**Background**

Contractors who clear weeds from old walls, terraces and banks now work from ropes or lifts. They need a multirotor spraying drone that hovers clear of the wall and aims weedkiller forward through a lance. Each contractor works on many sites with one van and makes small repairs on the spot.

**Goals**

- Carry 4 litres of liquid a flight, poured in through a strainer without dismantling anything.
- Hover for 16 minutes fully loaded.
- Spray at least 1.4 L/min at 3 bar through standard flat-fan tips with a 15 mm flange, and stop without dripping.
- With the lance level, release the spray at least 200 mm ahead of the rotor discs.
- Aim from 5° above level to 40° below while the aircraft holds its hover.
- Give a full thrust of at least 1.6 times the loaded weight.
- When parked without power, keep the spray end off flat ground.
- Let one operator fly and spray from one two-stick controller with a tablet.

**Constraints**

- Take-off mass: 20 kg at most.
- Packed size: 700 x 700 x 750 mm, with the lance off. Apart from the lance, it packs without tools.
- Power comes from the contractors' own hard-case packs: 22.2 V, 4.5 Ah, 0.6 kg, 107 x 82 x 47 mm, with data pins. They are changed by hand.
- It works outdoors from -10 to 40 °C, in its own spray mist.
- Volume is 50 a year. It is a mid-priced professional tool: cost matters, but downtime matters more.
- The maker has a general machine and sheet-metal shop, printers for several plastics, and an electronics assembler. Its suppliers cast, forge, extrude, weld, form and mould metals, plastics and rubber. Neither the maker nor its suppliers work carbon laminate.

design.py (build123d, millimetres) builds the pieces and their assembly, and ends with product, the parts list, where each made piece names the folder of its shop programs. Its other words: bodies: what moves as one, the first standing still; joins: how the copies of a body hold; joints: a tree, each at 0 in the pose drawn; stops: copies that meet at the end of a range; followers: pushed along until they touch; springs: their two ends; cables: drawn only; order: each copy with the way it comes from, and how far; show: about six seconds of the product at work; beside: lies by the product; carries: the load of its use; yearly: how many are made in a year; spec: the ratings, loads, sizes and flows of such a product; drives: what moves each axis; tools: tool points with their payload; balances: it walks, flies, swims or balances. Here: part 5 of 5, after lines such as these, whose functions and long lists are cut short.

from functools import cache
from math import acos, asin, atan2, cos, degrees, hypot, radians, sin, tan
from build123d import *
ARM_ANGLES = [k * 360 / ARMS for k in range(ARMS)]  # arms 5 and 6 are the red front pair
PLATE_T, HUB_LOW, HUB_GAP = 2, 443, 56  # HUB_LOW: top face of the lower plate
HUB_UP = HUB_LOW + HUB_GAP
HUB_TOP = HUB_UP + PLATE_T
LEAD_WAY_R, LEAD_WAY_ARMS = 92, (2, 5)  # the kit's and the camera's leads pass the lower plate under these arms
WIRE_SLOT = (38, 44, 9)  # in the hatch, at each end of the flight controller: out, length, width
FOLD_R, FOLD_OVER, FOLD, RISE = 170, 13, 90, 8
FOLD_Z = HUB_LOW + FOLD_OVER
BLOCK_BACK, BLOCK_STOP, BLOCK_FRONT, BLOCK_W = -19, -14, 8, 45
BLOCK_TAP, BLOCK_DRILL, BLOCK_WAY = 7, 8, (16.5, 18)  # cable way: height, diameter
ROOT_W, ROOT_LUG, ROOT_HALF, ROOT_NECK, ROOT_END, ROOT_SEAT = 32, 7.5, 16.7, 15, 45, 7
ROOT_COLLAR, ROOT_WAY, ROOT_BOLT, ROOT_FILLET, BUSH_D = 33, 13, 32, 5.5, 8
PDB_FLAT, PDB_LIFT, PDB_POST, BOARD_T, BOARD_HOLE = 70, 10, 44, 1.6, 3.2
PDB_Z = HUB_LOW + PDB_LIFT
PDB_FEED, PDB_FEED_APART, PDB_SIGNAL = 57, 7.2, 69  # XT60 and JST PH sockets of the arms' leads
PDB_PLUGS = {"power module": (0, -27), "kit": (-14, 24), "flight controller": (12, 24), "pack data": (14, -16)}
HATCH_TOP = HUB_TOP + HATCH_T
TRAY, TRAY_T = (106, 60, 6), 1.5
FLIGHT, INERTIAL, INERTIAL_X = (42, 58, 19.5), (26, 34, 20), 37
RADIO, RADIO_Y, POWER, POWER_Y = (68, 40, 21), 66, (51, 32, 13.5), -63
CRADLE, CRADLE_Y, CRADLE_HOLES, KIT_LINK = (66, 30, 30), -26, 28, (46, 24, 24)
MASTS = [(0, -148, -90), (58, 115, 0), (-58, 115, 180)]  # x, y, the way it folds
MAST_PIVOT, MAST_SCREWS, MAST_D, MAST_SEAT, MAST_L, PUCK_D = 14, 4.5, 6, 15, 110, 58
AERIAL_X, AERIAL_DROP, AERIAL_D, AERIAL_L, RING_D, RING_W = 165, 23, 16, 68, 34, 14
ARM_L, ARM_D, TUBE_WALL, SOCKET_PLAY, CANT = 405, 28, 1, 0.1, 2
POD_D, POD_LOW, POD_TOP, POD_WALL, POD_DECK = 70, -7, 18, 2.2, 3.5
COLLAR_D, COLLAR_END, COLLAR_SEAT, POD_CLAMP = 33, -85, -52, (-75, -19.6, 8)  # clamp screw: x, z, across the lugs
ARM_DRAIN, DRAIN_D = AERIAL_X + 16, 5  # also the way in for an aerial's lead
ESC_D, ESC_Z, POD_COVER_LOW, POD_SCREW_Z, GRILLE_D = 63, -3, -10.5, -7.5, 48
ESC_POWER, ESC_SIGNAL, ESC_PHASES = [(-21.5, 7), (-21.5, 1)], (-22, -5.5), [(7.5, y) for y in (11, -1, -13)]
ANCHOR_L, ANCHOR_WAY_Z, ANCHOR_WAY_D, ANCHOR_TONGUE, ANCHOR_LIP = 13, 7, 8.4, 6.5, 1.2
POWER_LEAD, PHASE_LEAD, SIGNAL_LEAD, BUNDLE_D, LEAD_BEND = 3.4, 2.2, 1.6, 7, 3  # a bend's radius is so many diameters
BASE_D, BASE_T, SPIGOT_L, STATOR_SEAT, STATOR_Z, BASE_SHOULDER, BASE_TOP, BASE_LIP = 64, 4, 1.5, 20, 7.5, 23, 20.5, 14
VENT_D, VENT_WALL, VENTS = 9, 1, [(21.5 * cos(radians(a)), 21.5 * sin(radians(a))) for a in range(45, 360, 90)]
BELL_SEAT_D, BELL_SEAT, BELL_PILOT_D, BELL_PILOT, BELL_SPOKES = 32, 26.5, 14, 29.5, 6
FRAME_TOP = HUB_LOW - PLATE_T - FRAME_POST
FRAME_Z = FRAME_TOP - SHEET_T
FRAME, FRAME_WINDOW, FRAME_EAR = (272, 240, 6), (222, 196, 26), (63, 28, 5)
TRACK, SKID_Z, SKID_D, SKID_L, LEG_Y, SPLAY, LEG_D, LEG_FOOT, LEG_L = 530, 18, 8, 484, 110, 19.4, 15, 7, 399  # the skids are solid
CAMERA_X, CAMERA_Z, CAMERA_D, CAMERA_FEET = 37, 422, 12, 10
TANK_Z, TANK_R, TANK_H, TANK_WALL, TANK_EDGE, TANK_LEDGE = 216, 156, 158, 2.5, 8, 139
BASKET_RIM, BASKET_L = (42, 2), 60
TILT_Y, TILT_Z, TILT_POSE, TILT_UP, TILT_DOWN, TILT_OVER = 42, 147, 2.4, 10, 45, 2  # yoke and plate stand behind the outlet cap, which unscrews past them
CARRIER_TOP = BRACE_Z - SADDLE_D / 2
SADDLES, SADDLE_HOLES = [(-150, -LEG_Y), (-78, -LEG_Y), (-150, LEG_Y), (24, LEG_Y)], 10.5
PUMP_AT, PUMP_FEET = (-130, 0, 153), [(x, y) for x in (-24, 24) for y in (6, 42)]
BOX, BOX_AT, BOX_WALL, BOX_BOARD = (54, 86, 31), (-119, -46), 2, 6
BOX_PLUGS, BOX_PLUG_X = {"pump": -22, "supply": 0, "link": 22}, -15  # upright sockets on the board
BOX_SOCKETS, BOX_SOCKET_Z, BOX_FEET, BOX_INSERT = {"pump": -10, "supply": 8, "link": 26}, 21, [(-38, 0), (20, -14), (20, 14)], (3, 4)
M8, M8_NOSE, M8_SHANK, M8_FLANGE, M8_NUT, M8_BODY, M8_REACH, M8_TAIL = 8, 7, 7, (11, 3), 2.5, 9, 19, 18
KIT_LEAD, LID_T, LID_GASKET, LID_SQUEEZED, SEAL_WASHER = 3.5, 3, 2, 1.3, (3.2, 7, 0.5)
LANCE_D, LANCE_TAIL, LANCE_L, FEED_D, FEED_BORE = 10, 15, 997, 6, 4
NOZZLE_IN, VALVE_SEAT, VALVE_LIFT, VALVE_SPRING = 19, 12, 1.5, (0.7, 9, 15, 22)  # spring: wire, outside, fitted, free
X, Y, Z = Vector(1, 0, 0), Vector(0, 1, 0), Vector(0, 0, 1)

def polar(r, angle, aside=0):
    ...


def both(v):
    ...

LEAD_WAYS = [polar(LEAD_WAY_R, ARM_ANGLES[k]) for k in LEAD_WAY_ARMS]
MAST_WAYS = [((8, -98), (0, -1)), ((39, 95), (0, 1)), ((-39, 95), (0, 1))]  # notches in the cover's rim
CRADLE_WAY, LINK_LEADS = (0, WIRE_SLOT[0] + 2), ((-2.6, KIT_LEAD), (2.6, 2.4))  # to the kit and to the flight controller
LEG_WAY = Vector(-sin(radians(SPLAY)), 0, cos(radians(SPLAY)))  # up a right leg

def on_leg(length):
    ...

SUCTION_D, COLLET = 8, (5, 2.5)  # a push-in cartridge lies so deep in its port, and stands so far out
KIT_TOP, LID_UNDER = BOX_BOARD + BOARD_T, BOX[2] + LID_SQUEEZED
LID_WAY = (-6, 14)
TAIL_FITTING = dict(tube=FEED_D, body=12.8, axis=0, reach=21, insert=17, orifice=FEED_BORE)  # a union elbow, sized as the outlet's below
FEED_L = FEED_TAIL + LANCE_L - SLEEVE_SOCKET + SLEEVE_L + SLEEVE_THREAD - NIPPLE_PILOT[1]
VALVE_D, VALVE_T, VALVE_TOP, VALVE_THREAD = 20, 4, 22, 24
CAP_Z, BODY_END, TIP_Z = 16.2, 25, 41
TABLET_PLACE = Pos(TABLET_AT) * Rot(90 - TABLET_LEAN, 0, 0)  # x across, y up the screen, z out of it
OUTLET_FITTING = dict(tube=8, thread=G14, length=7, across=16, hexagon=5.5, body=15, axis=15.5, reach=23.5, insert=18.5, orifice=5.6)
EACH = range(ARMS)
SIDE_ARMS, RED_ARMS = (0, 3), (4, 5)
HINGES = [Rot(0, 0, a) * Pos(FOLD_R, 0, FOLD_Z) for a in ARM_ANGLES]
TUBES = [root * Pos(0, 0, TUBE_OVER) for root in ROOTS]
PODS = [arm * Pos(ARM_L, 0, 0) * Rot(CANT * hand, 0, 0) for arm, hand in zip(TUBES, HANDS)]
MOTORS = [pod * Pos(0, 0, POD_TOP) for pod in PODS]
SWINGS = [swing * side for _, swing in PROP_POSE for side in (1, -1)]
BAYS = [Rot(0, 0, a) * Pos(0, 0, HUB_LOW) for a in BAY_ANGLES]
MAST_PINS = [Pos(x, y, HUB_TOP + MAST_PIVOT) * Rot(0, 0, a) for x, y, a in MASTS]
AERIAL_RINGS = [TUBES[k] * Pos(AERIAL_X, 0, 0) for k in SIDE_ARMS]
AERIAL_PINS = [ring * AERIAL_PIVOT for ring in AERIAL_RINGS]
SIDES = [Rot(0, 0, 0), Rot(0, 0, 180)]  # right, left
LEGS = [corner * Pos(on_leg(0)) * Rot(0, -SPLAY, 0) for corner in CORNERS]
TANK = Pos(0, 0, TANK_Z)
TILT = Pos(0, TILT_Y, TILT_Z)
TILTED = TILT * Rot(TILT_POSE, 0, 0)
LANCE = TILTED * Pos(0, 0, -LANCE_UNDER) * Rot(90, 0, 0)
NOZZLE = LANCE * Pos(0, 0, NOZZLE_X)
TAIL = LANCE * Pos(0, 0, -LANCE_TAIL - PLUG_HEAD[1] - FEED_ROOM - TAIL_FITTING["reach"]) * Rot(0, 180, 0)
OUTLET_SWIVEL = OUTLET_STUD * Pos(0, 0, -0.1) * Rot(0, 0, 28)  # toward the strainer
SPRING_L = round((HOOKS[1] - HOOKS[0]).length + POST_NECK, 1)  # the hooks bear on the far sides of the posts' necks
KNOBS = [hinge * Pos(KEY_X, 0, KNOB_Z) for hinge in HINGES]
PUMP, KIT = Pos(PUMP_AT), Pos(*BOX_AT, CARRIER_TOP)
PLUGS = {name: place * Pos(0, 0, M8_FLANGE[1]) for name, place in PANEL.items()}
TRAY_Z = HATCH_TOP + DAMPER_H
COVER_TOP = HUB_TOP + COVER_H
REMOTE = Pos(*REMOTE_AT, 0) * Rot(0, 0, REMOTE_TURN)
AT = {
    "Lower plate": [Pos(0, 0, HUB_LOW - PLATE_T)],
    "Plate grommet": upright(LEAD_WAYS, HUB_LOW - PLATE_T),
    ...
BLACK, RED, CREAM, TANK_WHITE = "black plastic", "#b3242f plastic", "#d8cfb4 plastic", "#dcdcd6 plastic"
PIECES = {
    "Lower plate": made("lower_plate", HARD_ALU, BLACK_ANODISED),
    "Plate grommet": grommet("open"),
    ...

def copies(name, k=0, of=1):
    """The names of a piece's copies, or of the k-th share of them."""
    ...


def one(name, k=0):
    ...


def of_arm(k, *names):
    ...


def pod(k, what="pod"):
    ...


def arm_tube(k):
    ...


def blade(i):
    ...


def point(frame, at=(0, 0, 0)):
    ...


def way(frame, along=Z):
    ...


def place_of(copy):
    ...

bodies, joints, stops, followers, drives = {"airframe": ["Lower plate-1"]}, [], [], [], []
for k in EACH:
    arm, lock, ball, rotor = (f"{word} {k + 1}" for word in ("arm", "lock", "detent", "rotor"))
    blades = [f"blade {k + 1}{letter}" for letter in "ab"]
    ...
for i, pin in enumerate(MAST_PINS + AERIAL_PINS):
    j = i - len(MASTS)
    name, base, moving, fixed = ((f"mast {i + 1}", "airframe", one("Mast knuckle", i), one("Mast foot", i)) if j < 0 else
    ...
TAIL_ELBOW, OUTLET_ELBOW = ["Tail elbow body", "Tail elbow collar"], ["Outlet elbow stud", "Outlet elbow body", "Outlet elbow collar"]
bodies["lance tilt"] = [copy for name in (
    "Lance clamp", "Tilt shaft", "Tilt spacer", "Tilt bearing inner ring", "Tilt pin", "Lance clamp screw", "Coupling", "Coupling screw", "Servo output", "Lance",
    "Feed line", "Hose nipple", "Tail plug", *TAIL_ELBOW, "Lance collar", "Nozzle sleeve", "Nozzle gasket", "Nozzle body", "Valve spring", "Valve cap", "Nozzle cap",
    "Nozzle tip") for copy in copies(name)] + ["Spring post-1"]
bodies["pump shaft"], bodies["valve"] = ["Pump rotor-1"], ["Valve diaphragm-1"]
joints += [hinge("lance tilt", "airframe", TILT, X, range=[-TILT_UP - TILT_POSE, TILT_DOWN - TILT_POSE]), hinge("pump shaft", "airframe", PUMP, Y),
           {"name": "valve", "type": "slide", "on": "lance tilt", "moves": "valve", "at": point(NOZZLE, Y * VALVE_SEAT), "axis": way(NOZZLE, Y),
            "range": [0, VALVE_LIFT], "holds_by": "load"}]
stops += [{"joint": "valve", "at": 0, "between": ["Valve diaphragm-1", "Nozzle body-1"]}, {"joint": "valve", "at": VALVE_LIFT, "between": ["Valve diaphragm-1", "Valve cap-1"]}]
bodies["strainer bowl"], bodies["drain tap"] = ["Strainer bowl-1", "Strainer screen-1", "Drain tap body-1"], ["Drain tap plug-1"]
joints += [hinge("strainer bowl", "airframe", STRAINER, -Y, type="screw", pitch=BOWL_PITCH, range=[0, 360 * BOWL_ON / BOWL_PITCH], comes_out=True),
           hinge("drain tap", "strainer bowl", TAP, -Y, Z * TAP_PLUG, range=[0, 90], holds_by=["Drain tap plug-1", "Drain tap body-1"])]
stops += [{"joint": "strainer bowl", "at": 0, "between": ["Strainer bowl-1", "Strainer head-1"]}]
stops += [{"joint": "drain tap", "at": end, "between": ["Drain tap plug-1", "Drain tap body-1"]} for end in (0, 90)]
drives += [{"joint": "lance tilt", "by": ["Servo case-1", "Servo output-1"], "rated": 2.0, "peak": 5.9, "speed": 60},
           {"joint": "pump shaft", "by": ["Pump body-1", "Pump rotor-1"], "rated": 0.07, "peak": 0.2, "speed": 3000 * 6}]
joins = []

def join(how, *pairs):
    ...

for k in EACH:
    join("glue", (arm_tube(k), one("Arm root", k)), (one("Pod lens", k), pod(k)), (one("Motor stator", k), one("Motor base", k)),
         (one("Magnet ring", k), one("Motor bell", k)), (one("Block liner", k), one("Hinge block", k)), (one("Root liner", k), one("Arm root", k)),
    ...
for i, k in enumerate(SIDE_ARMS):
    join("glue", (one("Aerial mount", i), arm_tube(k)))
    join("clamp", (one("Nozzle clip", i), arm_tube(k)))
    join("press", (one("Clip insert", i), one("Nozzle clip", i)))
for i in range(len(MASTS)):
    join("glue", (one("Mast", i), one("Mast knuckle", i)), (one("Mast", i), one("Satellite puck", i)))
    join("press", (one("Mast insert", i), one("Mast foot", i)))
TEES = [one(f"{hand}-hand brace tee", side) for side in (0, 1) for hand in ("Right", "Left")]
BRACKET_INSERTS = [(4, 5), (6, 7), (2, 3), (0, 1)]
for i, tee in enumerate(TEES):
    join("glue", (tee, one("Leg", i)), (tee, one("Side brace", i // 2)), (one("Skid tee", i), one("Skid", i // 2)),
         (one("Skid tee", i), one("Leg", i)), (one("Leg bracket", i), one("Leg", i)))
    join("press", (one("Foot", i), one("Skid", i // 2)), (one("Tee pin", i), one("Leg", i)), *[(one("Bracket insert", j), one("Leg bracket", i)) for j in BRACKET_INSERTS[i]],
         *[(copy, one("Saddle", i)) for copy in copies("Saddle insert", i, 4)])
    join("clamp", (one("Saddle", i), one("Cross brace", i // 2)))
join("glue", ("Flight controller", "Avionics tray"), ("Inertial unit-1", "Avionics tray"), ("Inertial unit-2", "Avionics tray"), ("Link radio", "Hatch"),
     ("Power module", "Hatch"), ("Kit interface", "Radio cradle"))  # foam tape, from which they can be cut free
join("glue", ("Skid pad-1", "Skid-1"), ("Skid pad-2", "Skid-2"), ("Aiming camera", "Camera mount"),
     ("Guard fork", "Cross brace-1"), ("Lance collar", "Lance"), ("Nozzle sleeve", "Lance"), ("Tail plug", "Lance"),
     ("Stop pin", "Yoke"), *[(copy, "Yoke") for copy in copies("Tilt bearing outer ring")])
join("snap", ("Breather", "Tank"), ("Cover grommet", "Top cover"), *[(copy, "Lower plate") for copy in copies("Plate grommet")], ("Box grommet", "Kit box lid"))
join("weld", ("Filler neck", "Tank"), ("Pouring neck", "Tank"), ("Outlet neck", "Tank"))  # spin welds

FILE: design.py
join("press", ("Strainer screen", "Strainer bowl"), ("Pump outlet collet", "Pump body"), ("Tilt pin-1", "Coupling"), ("Tilt pin-2", "Lance clamp"),
     *zip(copies("Suction collet"), ["Pump body"] + ["Strainer head"] * 2), *[(copy, "Kit box") for copy in copies("Box insert")],
     ("Hose nipple", "Feed line"), ("Tail elbow body", "Feed line"),
     *[(copy, "Tilt shaft") for copy in copies("Tilt bearing inner ring") + copies("Tilt pin")])
join("clamp", ("Lance clamp", "Lance"))
join("rests", ("Tablet", "Tablet holder"))  # the holder's sprung jaw grips it


# ---- Order of assembly
# Stators (but not their bores), speed controllers and the power board are thinly varnished before they go in, and soldered joints once they are made
def put(names, along=Z, travel=40, frame=None):
    """Steps for these copies, each from the way along in its own frame; copies that come from one way share a step."""
    steps = {}
    for copy in [names] if isinstance(names, str) else names:
        steps.setdefault(tuple(way(frame or place_of(copy), along)), []).append(copy)
    return [{"put": together, "from": list(side), "travel": travel} for side, together in steps.items()]


def every(*names, along=Z, travel=40):
    return [step for name in names for step in put(copies(name), along, travel)]


def first(*names):
    return [{"put": list(names)}]


def group(name, *steps):
    return [{"group": name, "steps": [step for some in steps for step in some]}]


def bring(name, along, travel, frame=Pos()):
    return put("@" + name, along, travel, frame)


def knuckle(i, moving):
    return put(moving, Z, 30, (MAST_PINS + AERIAL_PINS)[i]) + put(one("Knuckle wave spring", i), X, 20, (MAST_PINS + AERIAL_PINS)[i]) + \
        put(one("Knuckle bolt", i)) + put(one("Knuckle nut", i))


def arm_steps(k):
    n = k + 1
    inner, outer = of_arm(k, "Motor bearing inner ring"), of_arm(k, "Motor bearing outer ring")
    side = []
    if k in SIDE_ARMS:
        i = SIDE_ARMS.index(k)
        side = (group(f"clip {n}", first(one("Nozzle clip", i)), put(one("Clip insert", i))) + bring(f"clip {n}", X, 80, TUBES[k]) + put(one("Clip screw", i)) +
                put(one("Aerial mount", i), -X, 180) + knuckle(len(MASTS) + i, one("Link aerial", i)))
    return (
        group(f"bell {n}", first(one("Motor bell", k)), put(one("Magnet ring", k), -Z), put(one("Motor shaft", k)), put(one("Bell spacer", k), -Z)) +
        group(f"motor {n}", first(one("Motor base", k)), put([inner[1], outer[1]], -Z), put(one("Bearing spacer", k), -Z), put([inner[0], outer[0]], -Z),
              put(of_arm(k, "Motor stator", "Motor windings")), bring(f"bell {n}", Z, 40, MOTORS[k]), put(one("Shaft screw, thread lock", k))) +
        group(f"pod {n}", first(pod(k)), put(one("Pod lens", k), X), bring(f"motor {n}", Z, 20, MOTORS[k]),
              put(one("Motor backing plate", k), -Z), put(of_arm(k, "Motor screw, thread lock"))) +
        group(f"root {n}", first(one("Arm root", k)), put(of_arm(k, "Hinge bush")), put(one("Root liner", k), travel=60)) +
        group(f"block {n}", first(one("Hinge block", k)), put(one("Lock key", k), -Z, 80), put(one("Key pin", k), travel=30), put(one("Block liner", k))) +
        group(f"knob {n}", first(one("Lock knob", k)), put(one("Knob insert", k)), put(of_arm(k, "Ball plunger body", "Ball plunger ball"), Z, 20, KNOBS[k])) +
        group(f"arm {n}", first(arm_tube(k)), put(one("Lead anchor", k), X), side, bring(f"root {n}", -X, 50, TUBES[k]), put(one("Root bolt", k), travel=50), put(one("Root nut", k)),
              bring(f"block {n}", Z, 70), put(one("Hinge pin", k), travel=60), put(one("Pin clip", k), -X, 15),
              [{"put": [one("Cable tie", k)], "in_place": "tied"}],  # round the leads, which are threaded through block, root and tube now
              bring(f"pod {n}", X, 50, TUBES[k]), put(one("Pod pin", k)), put(one("Pod clamp screw", k)), put(one("Pod clamp nut", k)),
              put(one("Speed controller", k), -Z), put(of_arm(k, "Heat sink"), -Z), put(pod(k, "pod cover"), -Z), put(of_arm(k, "Pod cover screw"))))


def propeller_steps(k):
    return [step for names in (of_arm(k, "Hub bar"), of_arm(k, "Hub screw, thread lock"), of_arm(k, "Blade bush"), of_arm(k, "Blade washer"),
                               [blade(2 * k), blade(2 * k + 1)], of_arm(k, "Blade wave spring"), of_arm(k, "Tie plate"), of_arm(k, "Blade screw, thread lock")) for step in put(names)]


def leg_steps(i):
    return (group(f"bracket {i + 1}", first(one("Leg bracket", i)), put([one("Bracket insert", j) for j in BRACKET_INSERTS[i]])) +
            group(f"leg {i + 1}", first(one("Leg", i)), put(TEES[i], -Z, 220, LEGS[i]), put(one("Tee pin", i)), put(one("Skid tee", i), -Z), put(one("Leg foot bolt", i)),
                  put(one("Leg foot nut", i)), bring(f"bracket {i + 1}", Z, 50, LEGS[i]), put(one("Leg top bolt", i)), put(one("Leg top nut", i))))


def side_steps(s):
    return leg_steps(2 * s) + leg_steps(2 * s + 1) + group(
        f"side {s + 1}", first(one("Skid", s)), put(one("Skid pad", s), Y, 280), bring(f"leg {2 * s + 1}", -Y, 160, SIDES[s]), put(one("Side brace", s)),
        bring(f"leg {2 * s + 2}", Y, 160, SIDES[s]), put(copies("Foot", s, 2)))


order = (
    [step for k in EACH for step in arm_steps(k)] +
    [step for k in EACH for step in group(f"bay {k + 1}", first(one("Battery bay", k)), put(one("Pack pad", k), X, 110, BAYS[k]))] +
    group("power board", first("Power board-1"), *[put(of_arm(k, "Pack socket", "Pack contact")) for k in EACH]) +
    [step for i in range(len(MASTS)) for step in group(f"mast {i + 1}", first(one("Mast foot", i)), put(one("Mast insert", i)), knuckle(i, one("Mast knuckle", i)),
                                                       put(one("Mast", i)), put(one("Mast thumb screw", i)))] +
    group("deck", first("Upper plate-1"), *[bring(f"mast {i + 1}", Z, 20) for i in range(len(MASTS))], every("Mast foot screw")) +
    group("avionics", first("Hatch-1"), every("Damper", "Lower damper screw", "Avionics tray", "Upper damper screw", "Flight controller", "Inertial unit", "Link radio",
                                              "Power module", "Cover standoff", "Cover standoff screw")) +
    group("cover", first("Top cover-1"), every("Cover grommet", "Radio cradle", "Cradle screw", "Kit interface")) +
    group("hub", first("Lower plate-1"), every("Plate grommet", "Fold buffer", "Board standoff", "Lower board screw"), bring("power board", Z, 30), every("Upper board screw"),
          *[bring(f"bay {k + 1}", Z, 70) for k in EACH], every("Lower bay screw"), *[bring(f"arm {k + 1}", Z, 80) for k in EACH], every("Lower block screw"),
          bring("deck", Z, 120), every("Upper block screw", "Upper bay screw", travel=160), *[bring(f"knob {k + 1}", Z, 160) for k in EACH], every("Knob screw", travel=160),
          bring("avionics", Z, 160), every("Hatch screw", travel=160), bring("cover", Z, 160), every("Cover screw", travel=130)) +
    group("outlet", first("Outlet cap-1"), put([one(name) for name in OUTLET_ELBOW]), put("Outlet gasket-1", -Z)) +
    group("tank", first("Tank-1"), every("Filler neck", "Outlet neck", "Breather", "Filler gasket", "Filler cap", "Pouring neck"),
          every("Pouring basket", travel=BASKET_L + 10), every("Pouring gasket", "Pouring cap")) +
    group("camera", first("Camera mount-1"), every("Aiming camera")) +
    [step for i in range(len(SADDLES)) for step in group(f"saddle {i + 1}", first(one("Saddle", i)), put(copies("Saddle insert", i, 4)))] +
    side_steps(0) + side_steps(1) +
    group("brace 1", first("Cross brace-1"), bring("saddle 2", -X, 140), bring("saddle 1", -X, 70), put("Guard fork-1", X, 220)) +
    group("brace 2", first("Cross brace-2"), bring("saddle 3", -X, 70), bring("saddle 4", X, 200)) +
    group("clamp", first("Lance clamp-1"), put("Spring post-1")) +
    group("yoke", first("Yoke-1"), *[put([one("Tilt bearing outer ring", i), one("Tilt bearing inner ring", i)], -Z, 10) for i in (0, 1)],
          bring("clamp", -Z, 50, TILTED), put(copies("Tilt spacer"), -Z, 30, TILT), put("Tilt shaft-1", X, 80), put("Tilt pin-2"), every("Stop pin", travel=70)) +
    group("servo", first("Servo case-1", "Servo output-1"), put("Coupling-1", X), every("Coupling screw")) +
    group("pump", first("Pump body-1", "Pump rotor-1"), every("Pump outlet collet"), put("Suction collet-1")) +
    group("strainer", first("Strainer head-1", "Strainer screen-1", "Strainer bowl-1"), put(copies("Suction collet")[1:]), put(["Drain tap body-1", "Drain tap plug-1"])) +
    group("lid", first("Kit box lid-1"), every("Box grommet", travel=15)) +
    group("box", first("Kit box-1"), every("Box insert", "Kit board"), every("Pump socket", "Supply socket", "Link socket", "Socket nut", travel=12),
          every("Lid gasket"), bring("lid", Z, 40), every("Sealing washer", "Kit box screw")) +
    group("feed", first("Feed line-1"), every("Hose nipple")) +
    group("lance", first("Lance-1"), put("Lance collar-1", -Z, 180), put("Tail plug-1", -Z), every("Nozzle sleeve"), bring("feed", Z, FEED_L + 20, LANCE), every("Nozzle gasket"),
          put([one(name) for name in ("Nozzle body", "Valve diaphragm", "Valve spring", "Valve cap")], Z, 30, NOZZLE), every("Nozzle tip", "Nozzle cap")) +
    group("head", first("Carrier plate-1"), put("Servo bracket-1", -Z), every("Servo bracket screw"), bring("yoke", -Z, 70), every("Yoke screw"),
          bring("servo", -X, 130), every("Servo screw"), put("Tilt pin-1"), [{"put": ["@pump"], "path": [[-10, 0, 0], [0, 0, -70]]}],
          every("Pump screw"), bring("lance", Z, 200, LANCE), every("Lance clamp screw"), put([copy for name in TAIL_ELBOW for copy in copies(name)], Z, 150, TAIL),
          put("Spring post-2"), put("Balance spring-1", -Z, 70, Pos()),
          bring("brace 1", Z, 90), bring("brace 2", Z, 30), every("Saddle screw"), bring("strainer", -Z, 70), every("Strainer screw")) +
    first("Top frame-1") + every("Frame standoff", "Lower frame screw") + bring("camera", Z, 30) + every("Camera screw") +
    every("Hanger rod", travel=90) + every("Hanger top nut") + every("Hanger lock nut", travel=80) + every("Hanger flange nut", along=-Z, travel=50) +
    bring("side 1", X, 80) + bring("side 2", -X, 80) + every("Bracket screw") +
    [{"put": ["@tank"], "path": [[0, 0, -90], [0, -400, 0]]}] + every("Hanger washer", "Hanger bottom nut", travel=120) +
    [{"put": ["@head"], "path": [[0, 0, -70], [0, -400, 0]]}] + every("Brace bolt") + every("Brace nut", travel=15) +
    # The tank's outlet and the kit's box go on and come off with the head in place
    [{"put": ["@outlet"], "path": [[0, 0, -12], [0, -30, 0], [110, 0, 0], [0, 0, -60], [250, 0, 0]]}, {"put": ["@box"], "path": [[-33, 0, 0], [0, 0, 17], [-170, 0, 0]]}] +
    every("Box foot screw", "Servo plug", travel=15) + every("Pump plug", "Supply plug", "Link plug", travel=12) +
    bring("hub", Z, 60) + every("Upper frame screw", travel=220) + every("Satellite puck") + every("Battery pack", along=X, travel=110) + [step for k in EACH for step in propeller_steps(k)] +
    put(["Hand controller-1", *copies("Control stick"), "Stop switch-1", *copies("Controller aerial"), "Tablet holder-1"], -Y, 100, REMOTE) + put(["Tablet-1", "Tablet screen-1"], Z, 100))


# ---- Cables and hoses
# Bus 44.4 V, 45 A in hover: the packs (22.2 V, two in series, three pairs) plug into the power board; any pack's button wakes or stops all six.
#   Each reports its cells on a CAN bus, through the power board, to the flight controller, which doesn't arm unless all six answer.
#   Rotors, 25 A each, fused 40 A: XT60 on the power board, 14 AWG pair through fold and tube, three 16 AWG leads to the windings. The speed controller's shunt and
#   thermistor hold it to its rating. The pair is threaded from the hinge block, bare ends first, and tied to the anchor; it and the motor's leads are soldered into the board.
#   Their throttle: flight controller, ribbon to the power board, a pair (pin 1 to pin 1) beside each arm's power, on which the speed is sent back. Without pulses the rotors stop.
#   The hand controller's guarded switch has the flight controller end the pulses to all six.
# 9 V 1 A and 12 V 1 A: power module (fused 3 A on the power board) to flight controller and link radio. Inertial units and satellite pucks take
#   their 5 V with their CAN leads; aerials and camera end at the link radio.
# Kit, fused 5 A on the power board, down the rear left leg. Its board makes 24 V for the pump (1.5 A, 4.3 A at its peak; low-side MOSFET and shunt), 7.4 V 4 A for the servo
#   (its potentiometer is inside), both on 10 A plugs, and 5 V 0.2 A for its controller and the kit's interface.
#   Supply, pump and link part at the box's wall and the servo's lead at the servo, in M8 connectors of 4 A a pin, each coded differently; supply and pump take two pins a pole.
#   Commands: tablet, hand controller, link radio, flight controller, kit's interface, kit board. When they cease, and before a landing, the pump stops and the lance rises.
WORLD, WIRE_RED, WIRE_BLACK, WIRE_ORANGE = Pos(), "red rubber", "black rubber", "#a8622e rubber"
cables = []


def run(body, frame, *points):
    """Stations of a cable on one body: each a point, or a point and the cable's heading there."""
    given = [p if len(p) == 2 else (p, None) for p in points]
    return [(body, Vector(point(frame, at)), heading and Vector(way(frame, heading))) for at, heading in given]


def cable(d, finish, *runs):
    stations = [station for some in runs for station in some]
    through = []
    for i, (body, at, heading) in enumerate(stations):
        before, after = stations[max(i - 1, 0)][1], stations[min(i + 1, len(stations) - 1)][1]
        heading = heading or sum(((b - a).normalized() for a, b in ((before, at), (at, after)) if a != b), Vector())
        through.append([body, [round(v, 2) for v in at], [round(v, 4) for v in heading.normalized()]])
    cables.append({"d": d, "finish": finish, "through": through})


def fixed(*points):
    return run("airframe", WORLD, *points)


def through_fold(k, y, z):
    """From a loop between the packs, which gives the fold its 40 mm, through block and root into the tube; y and z place a lead in the bundle."""
    return (run("airframe", HINGES[k], ((-61, y, z - 9), X), ((BLOCK_BACK - 3, y, BLOCK_WAY[0] + z), X)) +
            run(f"arm {k + 1}", TUBES[k], ((ROOT_SEAT, y, z), X), ((ROOT_SEAT + 3, y, z), X), ((ROOT_BOLT, y, z - 8), X)))


def backward(stations):
    return [(body, at, heading and -heading) for body, at, heading in stations[::-1]]


PDB_TOP, ESC_TOP = PDB_Z + BOARD_T, ESC_Z + BOARD_T
PHASE_WAYS = [(VENTS[3], 0, [((21, 0, ESC_TOP + LEAD_BEND * PHASE_LEAD), (0.3, -1, 0))]), (VENTS[0], 2.4, []), (VENTS[2], 0, [])]  # vent, rise before the first bend, bow
SIGNAL_PLUG_H = 8


def stands_up(foot, toward, d, rise=0, way=1):
    """A lead that leaves foot upward (way 1) or downward, and turns level toward a place in a quarter circle."""
    level, r = Vector(toward[0] - foot[0], toward[1] - foot[1]).normalized(), LEAD_BEND * d
    knee = Vector(foot) + Z * way * rise
    return [(Vector(foot), Z * way)] * bool(rise) + [(knee, Z * way), (knee + (level + Z * way) * r, level)]


def through_anchor(k, y, z):
    return run(f"arm {k + 1}", PODS[k], *[((x, y, ANCHOR_WAY_Z + z), X) for x in (COLLAR_SEAT - ANCHOR_L - 2, COLLAR_SEAT + ANCHOR_TONGUE - ANCHOR_LIP)])


FEED_X, SIGNAL_X, FEED_Z = PDB_FEED - FOLD_R, PDB_SIGNAL - FOLD_R, PDB_TOP - FOLD_Z
for k in EACH:
    arm = f"arm {k + 1}"
    for side, finish, pad in zip((1, -1), (WIRE_RED, WIRE_BLACK), ESC_POWER):
        y = side * (BUNDLE_D - POWER_LEAD) / 2
        cable(POWER_LEAD, finish, run("airframe", HINGES[k], ((FEED_X, side * PDB_FEED_APART / 2, FEED_Z), Z), ((FEED_X, side * PDB_FEED_APART / 2, 20), Z),
                                      ((FEED_X + 16, y, 36), X), ((FEED_X + 34, y, 14), -Z)), through_fold(k, y, 1), through_anchor(k, y, 0),
              backward(run(arm, PODS[k], *stands_up((*pad, ESC_TOP), (COLLAR_SEAT + ANCHOR_TONGUE, y), POWER_LEAD))))
    cable(SIGNAL_LEAD, "white rubber", run("airframe", HINGES[k], ((SIGNAL_X, 0, FEED_Z), Z), ((SIGNAL_X, 0, 22), Z), ((SIGNAL_X + 8, 0, 30), X), ((SIGNAL_X + 18, 0, 14), -Z)),
          through_fold(k, 0, -2.4), run(arm, TUBES[k], ((ARM_L / 2, 7, 0), X)), through_anchor(k, 0, (BUNDLE_D - SIGNAL_LEAD) / 2),
          run(arm, PODS[k], ((-33, -3.4, 10), X), ((-22, -2, 10), X), ((-10, -1, 8), X), ((-4.5, -6, 8), -Y), ((-10, -11, 10), -X)),  # a loop, to plug it with the board lowered
          backward(run(arm, PODS[k], *stands_up((*ESC_SIGNAL, ESC_TOP), (-12, -11), SIGNAL_LEAD, SIGNAL_PLUG_H))))
    for pad, (vent, rise, bow) in zip(ESC_PHASES, PHASE_WAYS):
        aim = bow[0][0] if bow else None
        cable(PHASE_LEAD, WIRE_BLACK, run(arm, PODS[k], *stands_up((*pad, ESC_TOP), aim or vent, PHASE_LEAD, rise), *bow),
              backward(run(arm, PODS[k], *stands_up((*vent, POD_TOP + STATOR_Z - 2.2), aim or pad, PHASE_LEAD, 11.5 - rise, -1))))

SLOT_Y, DECK = WIRE_SLOT[0], TRAY_Z + TRAY_T
FLIGHT_Y, FLIGHT_Z, INERTIAL_Y, INERTIAL_Z = FLIGHT[1] / 2 - 1, DECK + FLIGHT[2] / 2, INERTIAL[1] / 2 - 1, DECK + INERTIAL[2] / 2
POWER_FACE, POWER_Z, RADIO_FACE, RADIO_Z = POWER_Y + POWER[1] / 2 - 1, HATCH_TOP + POWER[2] / 2, RADIO_Y - RADIO[1] / 2 + 1, HATCH_TOP + RADIO[2] / 2


def to_the_hatch(plug, slot):
    """From an upright socket of the power board to a slot of the hatch, in a bow that lets the hatch be lifted aside."""
    (x, y), toward = plug, 1 if slot[1] > 0 else -1
    return fixed(((x, y, PDB_TOP), Z), ((x, y - toward * 11, PDB_TOP + 16), Y * -toward), ((x, y - toward * 22, PDB_TOP + 26), Z), (((x + slot[0]) / 2, y - toward * 11, PDB_TOP + 36), Y * toward),
                 ((*slot, HUB_TOP), Z))


for x, finish in zip(both(2.5), (WIRE_BLACK, WIRE_RED)):  # bus to the power module
    cable(1.8, finish, to_the_hatch((x, PDB_PLUGS["power module"][1]), (x, -SLOT_Y)), fixed(((x, POWER_FACE, POWER_Z), -Y)))
cable(2.4, WIRE_BLACK, fixed(((-9, POWER_FACE, POWER_Z), Y), ((-9, -FLIGHT_Y, FLIGHT_Z), Y)))
cable(2.4, WIRE_BLACK, fixed(((-18, POWER_FACE, POWER_Z), Y), ((-18, -26, HATCH_TOP + 4), Y), ((-26, 24, HATCH_TOP + 4), Y), ((-26, RADIO_FACE, RADIO_Z), Y)))
cable(2.4, WIRE_BLACK, fixed(((-12, FLIGHT_Y, FLIGHT_Z), Y), ((-12, RADIO_FACE, RADIO_Z), Y)))
for plug, x, finish in (("flight controller", 12, "grey rubber"), ("pack data", 7.5, "white rubber")):
    cable(2.4, finish, to_the_hatch(PDB_PLUGS[plug], (x, SLOT_Y + 1)), fixed(((x, SLOT_Y + 1, FLIGHT_Z - 11), Z), ((x, FLIGHT_Y, FLIGHT_Z), -Y)))
for side, mast, ((x, y), _) in zip((1, -1), (1, 2), MAST_WAYS[1:]):
    cable(2, WIRE_BLACK, fixed(((side * 33, -INERTIAL_Y, INERTIAL_Z), -Y), ((side * 33, -FLIGHT_Y - 2, INERTIAL_Z), -Y), ((side * 24, -FLIGHT_Y - 11, FLIGHT_Z), X * -side),
                               ((side * 15, -FLIGHT_Y, FLIGHT_Z), Y)))
    cable(2.4, WIRE_BLACK, run(f"mast {mast + 1}", MAST_PINS[mast], ((-8, 0, MAST_SEAT + MAST_L - 4), -Z), ((-4.6, 0, 80), -Z), ((-7.6, 0, 28), -Z)),
          fixed(((x + side * 7, y + 36, HUB_TOP + 26), (-side * 0.3, 1, -0.8)), ((x + side, y + 44, HUB_TOP + 13), -Z), ((x, y + 30, HUB_TOP + 3), -Y), ((x, y - 8, HATCH_TOP + 1.7), -Y), ((side * 38, 52, HATCH_TOP + 15), (0, -1, 0.3)),
                ((side * 38, INERTIAL_Y, INERTIAL_Z), -Y)))
(x, y), _ = MAST_WAYS[0]
cable(2.4, WIRE_BLACK, run("mast 1", MAST_PINS[0], ((0, 8, MAST_SEAT + MAST_L - 4), -Z), ((0, 4.6, 85), -Z), ((-6, 7, 36), (-0.4, 0, -1))),
      fixed(((x + 20, y - 44, HUB_TOP + 32), (1, 0, -0.7)), ((x + 31, y - 36, HUB_TOP + 15), (0, 0.8, -1)), ((x + 16, y - 20, HUB_TOP + 3), (-1, 0.3, 0)), ((x, y - 2, HATCH_TOP + 1.7), Y),
            ((x, y + 20, HATCH_TOP + 16), (0, 1, 0.4)), ((x, -FLIGHT_Y, FLIGHT_Z), Y)))
for i, k in enumerate(SIDE_ARMS):  # coaxial leads of the aerials, with slack in the tube for their fold
    side, hole = 1 - 2 * i, ARM_DRAIN - AERIAL_X
    cable(1.4, WIRE_BLACK, run(f"aerial {i + 1}", AERIAL_RINGS[i], ((AERIAL_D / 2, 0, -AERIAL_DROP - 15), X)),
          run(f"arm {k + 1}", AERIAL_RINGS[i], ((hole + 4, 0, -AERIAL_DROP - 4), Z), ((hole, 0, -ARM_D / 2), Z), *[((hole - 8 - 28 * n, -6, 8 * (-1) ** (n + 1)), -X) for n in range(5)]),
          backward(through_fold(k, 0, 3.8)), fixed(((side * 95, side * 5, HUB_UP - 30), Z), ((side * 80, side * 6, HUB_UP - 10), X * -side), ((side * 36, 24, HUB_UP - 16), (-side, 0.8, 0)), ((side * 18, SLOT_Y, HUB_TOP), Z),
                ((side * 18, RADIO_FACE, RADIO_Z), Y)))

UNDER_HUB = (FRAME_TOP + HUB_LOW - PLATE_T) / 2
x, y = LEAD_WAYS[1]
cable(2, WIRE_BLACK, fixed(((CAMERA_X, 2 - FRAME[1] / 2, CAMERA_Z + 0.8), Y), ((x - 2, y - 16, UNDER_HUB - 3), Y), ((x, y, HUB_LOW - 1), Z), ((x - 9, y + 14, HUB_LOW + 16), (-0.5, 0.87, 0.4)),
                           ((14, -24, HUB_UP - 18), (-0.3, 1, 0)), ((3, SLOT_Y - 14, HUB_UP - 12), Y), ((3, SLOT_Y, HUB_TOP), Z), ((3, RADIO_FACE, RADIO_Z), Y)))


def into_the_box(plug):
    """Up from a drip loop into an angled plug."""
    return run("airframe", PLUGS[plug], *[((M8_TAIL + out, 0, M8_REACH), -X) for out in (8, 0)])


for plug in BOX_PLUGS:
    for aside, finish in zip(both(-1.8 if plug == "supply" else 1.8), (WIRE_BLACK, WIRE_RED)):
        from_y, y, turn = BOX_SOCKETS[plug] + aside, BOX_PLUGS[plug] + aside, BOX_PLUG_X + 10
        cable(1.4, finish, run("airframe", KIT, ((M8_SHANK - BOX[0] / 2, from_y, BOX_SOCKET_Z), X), ((turn - 5, from_y, BOX_SOCKET_Z - 1), X),
                               ((turn, (from_y + y) / 2, BOX_SOCKET_Z + 3.5), (0, y - from_y, 9))),
              backward(run("airframe", KIT, *stands_up((BOX_PLUG_X, y, KIT_TOP), (turn, y), 1.4, 17))))


def down_the_leg(aside, plug):
    """Through the lower plate and along the rear left leg to the kit's box."""
    x, y = polar(LEAD_WAY_R, ARM_ANGLES[LEAD_WAY_ARMS[0]], aside)
    to_y = BOX_AT[1] + BOX_SOCKETS[plug]
    high, low = (on_leg(length) for length in (350, 265))
    return fixed(((x + 8, y - 14, HUB_LOW + 19), (-0.5, 0.87, -0.5)), ((x, y, HUB_LOW - 1), -Z), ((x - 20, y, UNDER_HUB - 4), -X), ((-132, 78 + aside, UNDER_HUB - 4), -X),
                 ((-153 + aside, 84, FRAME_Z - 10), -Z), ((aside - high.X, LEG_Y - 10.5, high.Z), (-LEG_WAY.Z / 3, 0, -1)), ((aside - low.X, LEG_Y - 10.5, low.Z), (-0.3, -0.1, -1)),
                 ((aside - 182, 62, 222), (0, -1, -0.8)), ((-aside - 178, to_y + 42, 180), (0, -1, -1)), ((-aside - 173, to_y + 12, 167), (0.4, -1, 0))) + into_the_box(plug)


cable(KIT_LEAD, WIRE_BLACK, fixed(((*PDB_PLUGS["kit"], PDB_TOP), Z), ((*PDB_PLUGS["kit"], PDB_TOP + 14), Z), ((-26, 36, PDB_TOP + 31), (-0.6, 0.8, 0))), down_the_leg(2.6, "supply"))
(x, d), y, LINK_Z = LINK_LEADS[0], CRADLE_WAY[1], COVER_TOP + 3 + KIT_LINK[2] / 2
cable(d, WIRE_BLACK, fixed(((x, CRADLE_Y + KIT_LINK[1] / 2 - 1, LINK_Z), Y), ((x, y - 13, LINK_Z + 1), Y), ((x, y, COVER_TOP + 2), -Z), ((x, y, HUB_TOP), -Z),
                           ((x - 10, y + 8, HUB_UP - 16), (-0.7, 0.6, -0.4))), down_the_leg(-2.6, "link"))
(x, d), front = LINK_LEADS[1], CRADLE_Y - KIT_LINK[1] / 2
cable(d, WIRE_ORANGE, fixed(((12, front + 1, LINK_Z - 1), -Y), ((7, front - 8, LINK_Z + 7), (-0.6, 0, 1)), ((0, front + 2, LINK_Z + 15), (-0.3, 1, 0)), ((x, y - 18, LINK_Z + 6), (0, 1, -0.3)),
                            ((x, y, COVER_TOP + 2), -Z), ((x, y, COVER_TOP - 3), -Z), ((x, FLIGHT_Y, FLIGHT_Z), -Y)))  # the flight controller's payload port

cable(KIT_LEAD, WIRE_BLACK, backward(into_the_box("pump")),
      fixed(((-168, BOX_AT[1] + BOX_SOCKETS["pump"] + 24, PUMP_AT[2]), Y), ((-170, 54, PUMP_AT[2]), Y), ((-156, 68, PUMP_AT[2]), X), ((PUMP_AT[0] - 12, 54, PUMP_AT[2]), -Y),
            ((PUMP_AT[0] - 12, 50, PUMP_AT[2]), -Y)))
x, y = BOX_AT[0] + LID_WAY[0], BOX_AT[1] + LID_WAY[1]
cable(KIT_LEAD, WIRE_ORANGE, fixed(((x, y, CARRIER_TOP + KIT_TOP), Z), ((x, y, 224), Z), ((x - 14, y - 10, 241), (-1, -0.8, 0.6)), ((x - 25, y - 27, 251), (0, -1, 0.5)), ((x - 10, y - 40, 254), (1, 0, -0.3)),
                                   ((-80, -72, 226), (1, 0, -0.7)), ((-53, -70, 186), -Z), ((-53, -68, 152), (0, 0.3, -1)), ((-70, -46, 137), (-1, 1, 0))),
      run("airframe", AT["Servo plug"][0], *[(Z * (M8_REACH + M8_TAIL + out), -Z) for out in (6, 0)]))


def into_the_elbow(body, swivel, f):
    return run(body, swivel, *[((f["reach"] + out, 0, f["axis"]), -X) for out in (2, 1 - f["insert"])])


def out_of_port(collet):
    return run("airframe", collet, (Z * -13, Z), (Z * COLLET[1], Z))


# Suction hoses 8 x 6 and pressure hose 6 x 4, polyurethane, in push-in fittings. The bend before the pump lets it shake on its feet, and the loop behind the servo gives the tilt its play
PUMP_PORT, STRAINER_OUT, STRAINER_IN = AT["Suction collet"]
cable(SUCTION_D, "white plastic", out_of_port(STRAINER_IN), fixed(((-36, -72, 168), (0.47, 0.88, 0.05))), into_the_elbow("airframe", OUTLET_SWIVEL, OUTLET_FITTING))
cable(SUCTION_D, BLACK, out_of_port(STRAINER_OUT), backward(out_of_port(PUMP_PORT)))
cable(FEED_D, "white plastic", out_of_port(AT["Pump outlet collet"][0]),
      fixed(((-114, -95, 144), (1, 0, -0.2)), ((-93, -72, 141), (0.15, 1, 0)), ((-91, -44, 144), (0, 1, 0.2)), ((-92, 20, 170), (0, 1, 0.1)),
            ((-92, 75, 172), Y), ((-92, 132, 169), Y), ((-69, 155, 162), (1, 0, -0.2)), ((-46, 132, 152), (0, -1, -0.3)),
            ((-45, 110, 142), (0, -1, -0.3))),
      run("lance tilt", TAIL, ((TAIL_FITTING["reach"] + 17.5, 0, 6.5), (-1, 0, -1))), into_the_elbow("lance tilt", TAIL, TAIL_FITTING))
cable(3, "grey rubber", run("airframe", REMOTE * TABLET_PLACE, ((46, 0, -6), -Y)),  # the tablet's USB lead
      run("airframe", REMOTE, ((50, 82, 112), -Z), ((30, 100, 86), -X), ((6, 106, 98), Z), ((24, 108, 112), X), ((42, 116, 98), -Z), ((18, 122, 86), -X), ((-18, 144, 74), -Z), ((-18, 144, 60), -Z)))

STRAIGHT = {f"blade {i // 2 + 1}{'ab'[i % 2]}": -swing for i, swing in enumerate(SWINGS) if swing}


def spin(turns):
    return {f"rotor {k + 1}": 360 * turns for k in EACH}


product = {
    "name": "Agricultural spraying hexacopter drone with a tilting lance",
    "yearly": 50,
    "pieces": PIECES, "bodies": bodies, "joins": joins, "joints": joints, "stops": stops, "followers": followers, "drives": drives, "cables": cables, "order": order,
    "springs": [{"copy": "Valve spring-1", "from": ["valve", point(NOZZLE, Y * (VALVE_SEAT + VALVE_T))],
                 "to": ["lance tilt", point(NOZZLE, Y * (VALVE_SEAT + VALVE_T + VALVE_SPRING[2]))]},
                {"copy": "Balance spring-1", "from": ["lance tilt", point(AT["Balance spring"][0])], "to": ["airframe", point(AT["Balance spring"][0], Z * SPRING_L)]}],
    "tools": [{"on": "Nozzle tip-1", "at": point(NOZZLE, Z * TIP_Z), "payload_kg": 0.02},  # the liquid in the lance
              {"on": "Tank-1", "at": point(TANK, Z * TANK_H / 2), "payload_kg": 4}],  # four litres, to the long tick
    "carries": [{"on": ["Tank-1"], "newtons": 90}],  # brim-full, nine litres: it stands so, but isn't flown so
    "balances": True,
    "beside": [copy for name in ("Hand controller", "Control stick", "Stop switch", "Controller aerial", "Tablet holder", "Tablet", "Tablet screen") for copy in copies(name)],
    "show": [{"move": {**STRAIGHT, **spin(1)}, "seconds": 1.2},
             {"move": {**spin(4), "lance tilt": -TILT_UP - TILT_POSE, "pump shaft": 720, "valve": VALVE_LIFT}, "seconds": 1.8, "steady": True},
             {"move": {**spin(7), "lance tilt": 3, "pump shaft": 2160}, "seconds": 1.8, "steady": True},
             {"move": {**spin(9), "lance tilt": 0, "valve": 0}, "seconds": 1.2}],
    "spec": {
        "grams": 12700,  # dry; carrier 9500; the kit's 2000 and the controller's and tablet's 1200 are estimates
        "volts": 44.4, "watts": 2000, "run_hours": 0.27, "use": "outdoor", "celsius": [-10, 40],
        "loads": [{"in": "Filler cap-1", "bar": 0.05}, {"in": "Pouring cap-1", "bar": 0.05}, {"in": "Outlet cap-1", "bar": 0.05}, {"in": "Hose nipple-1", "bar": 4},  # the tank is vented
                  {"on": "Motor bell-1", "newtons": 50, "way": way(MOTORS[0]), "at": point(MOTORS[0], Z * BELL_SEAT)},  # a rotor's full thrust
                  {"joint": "lance tilt", "newton_metres": 5.9}],  # the servo stalled on a stop
        "flows": [{"of": "water", "bar": 3, "in": point(TAIL, X * (TAIL_FITTING["reach"] - 5)), "out": point(NOZZLE, Z * (TIP_Z - 3)),
                   "open": {"valve": VALVE_LIFT}, "shut": {"valve": 0}, "bore": 1.5}],
    },
}
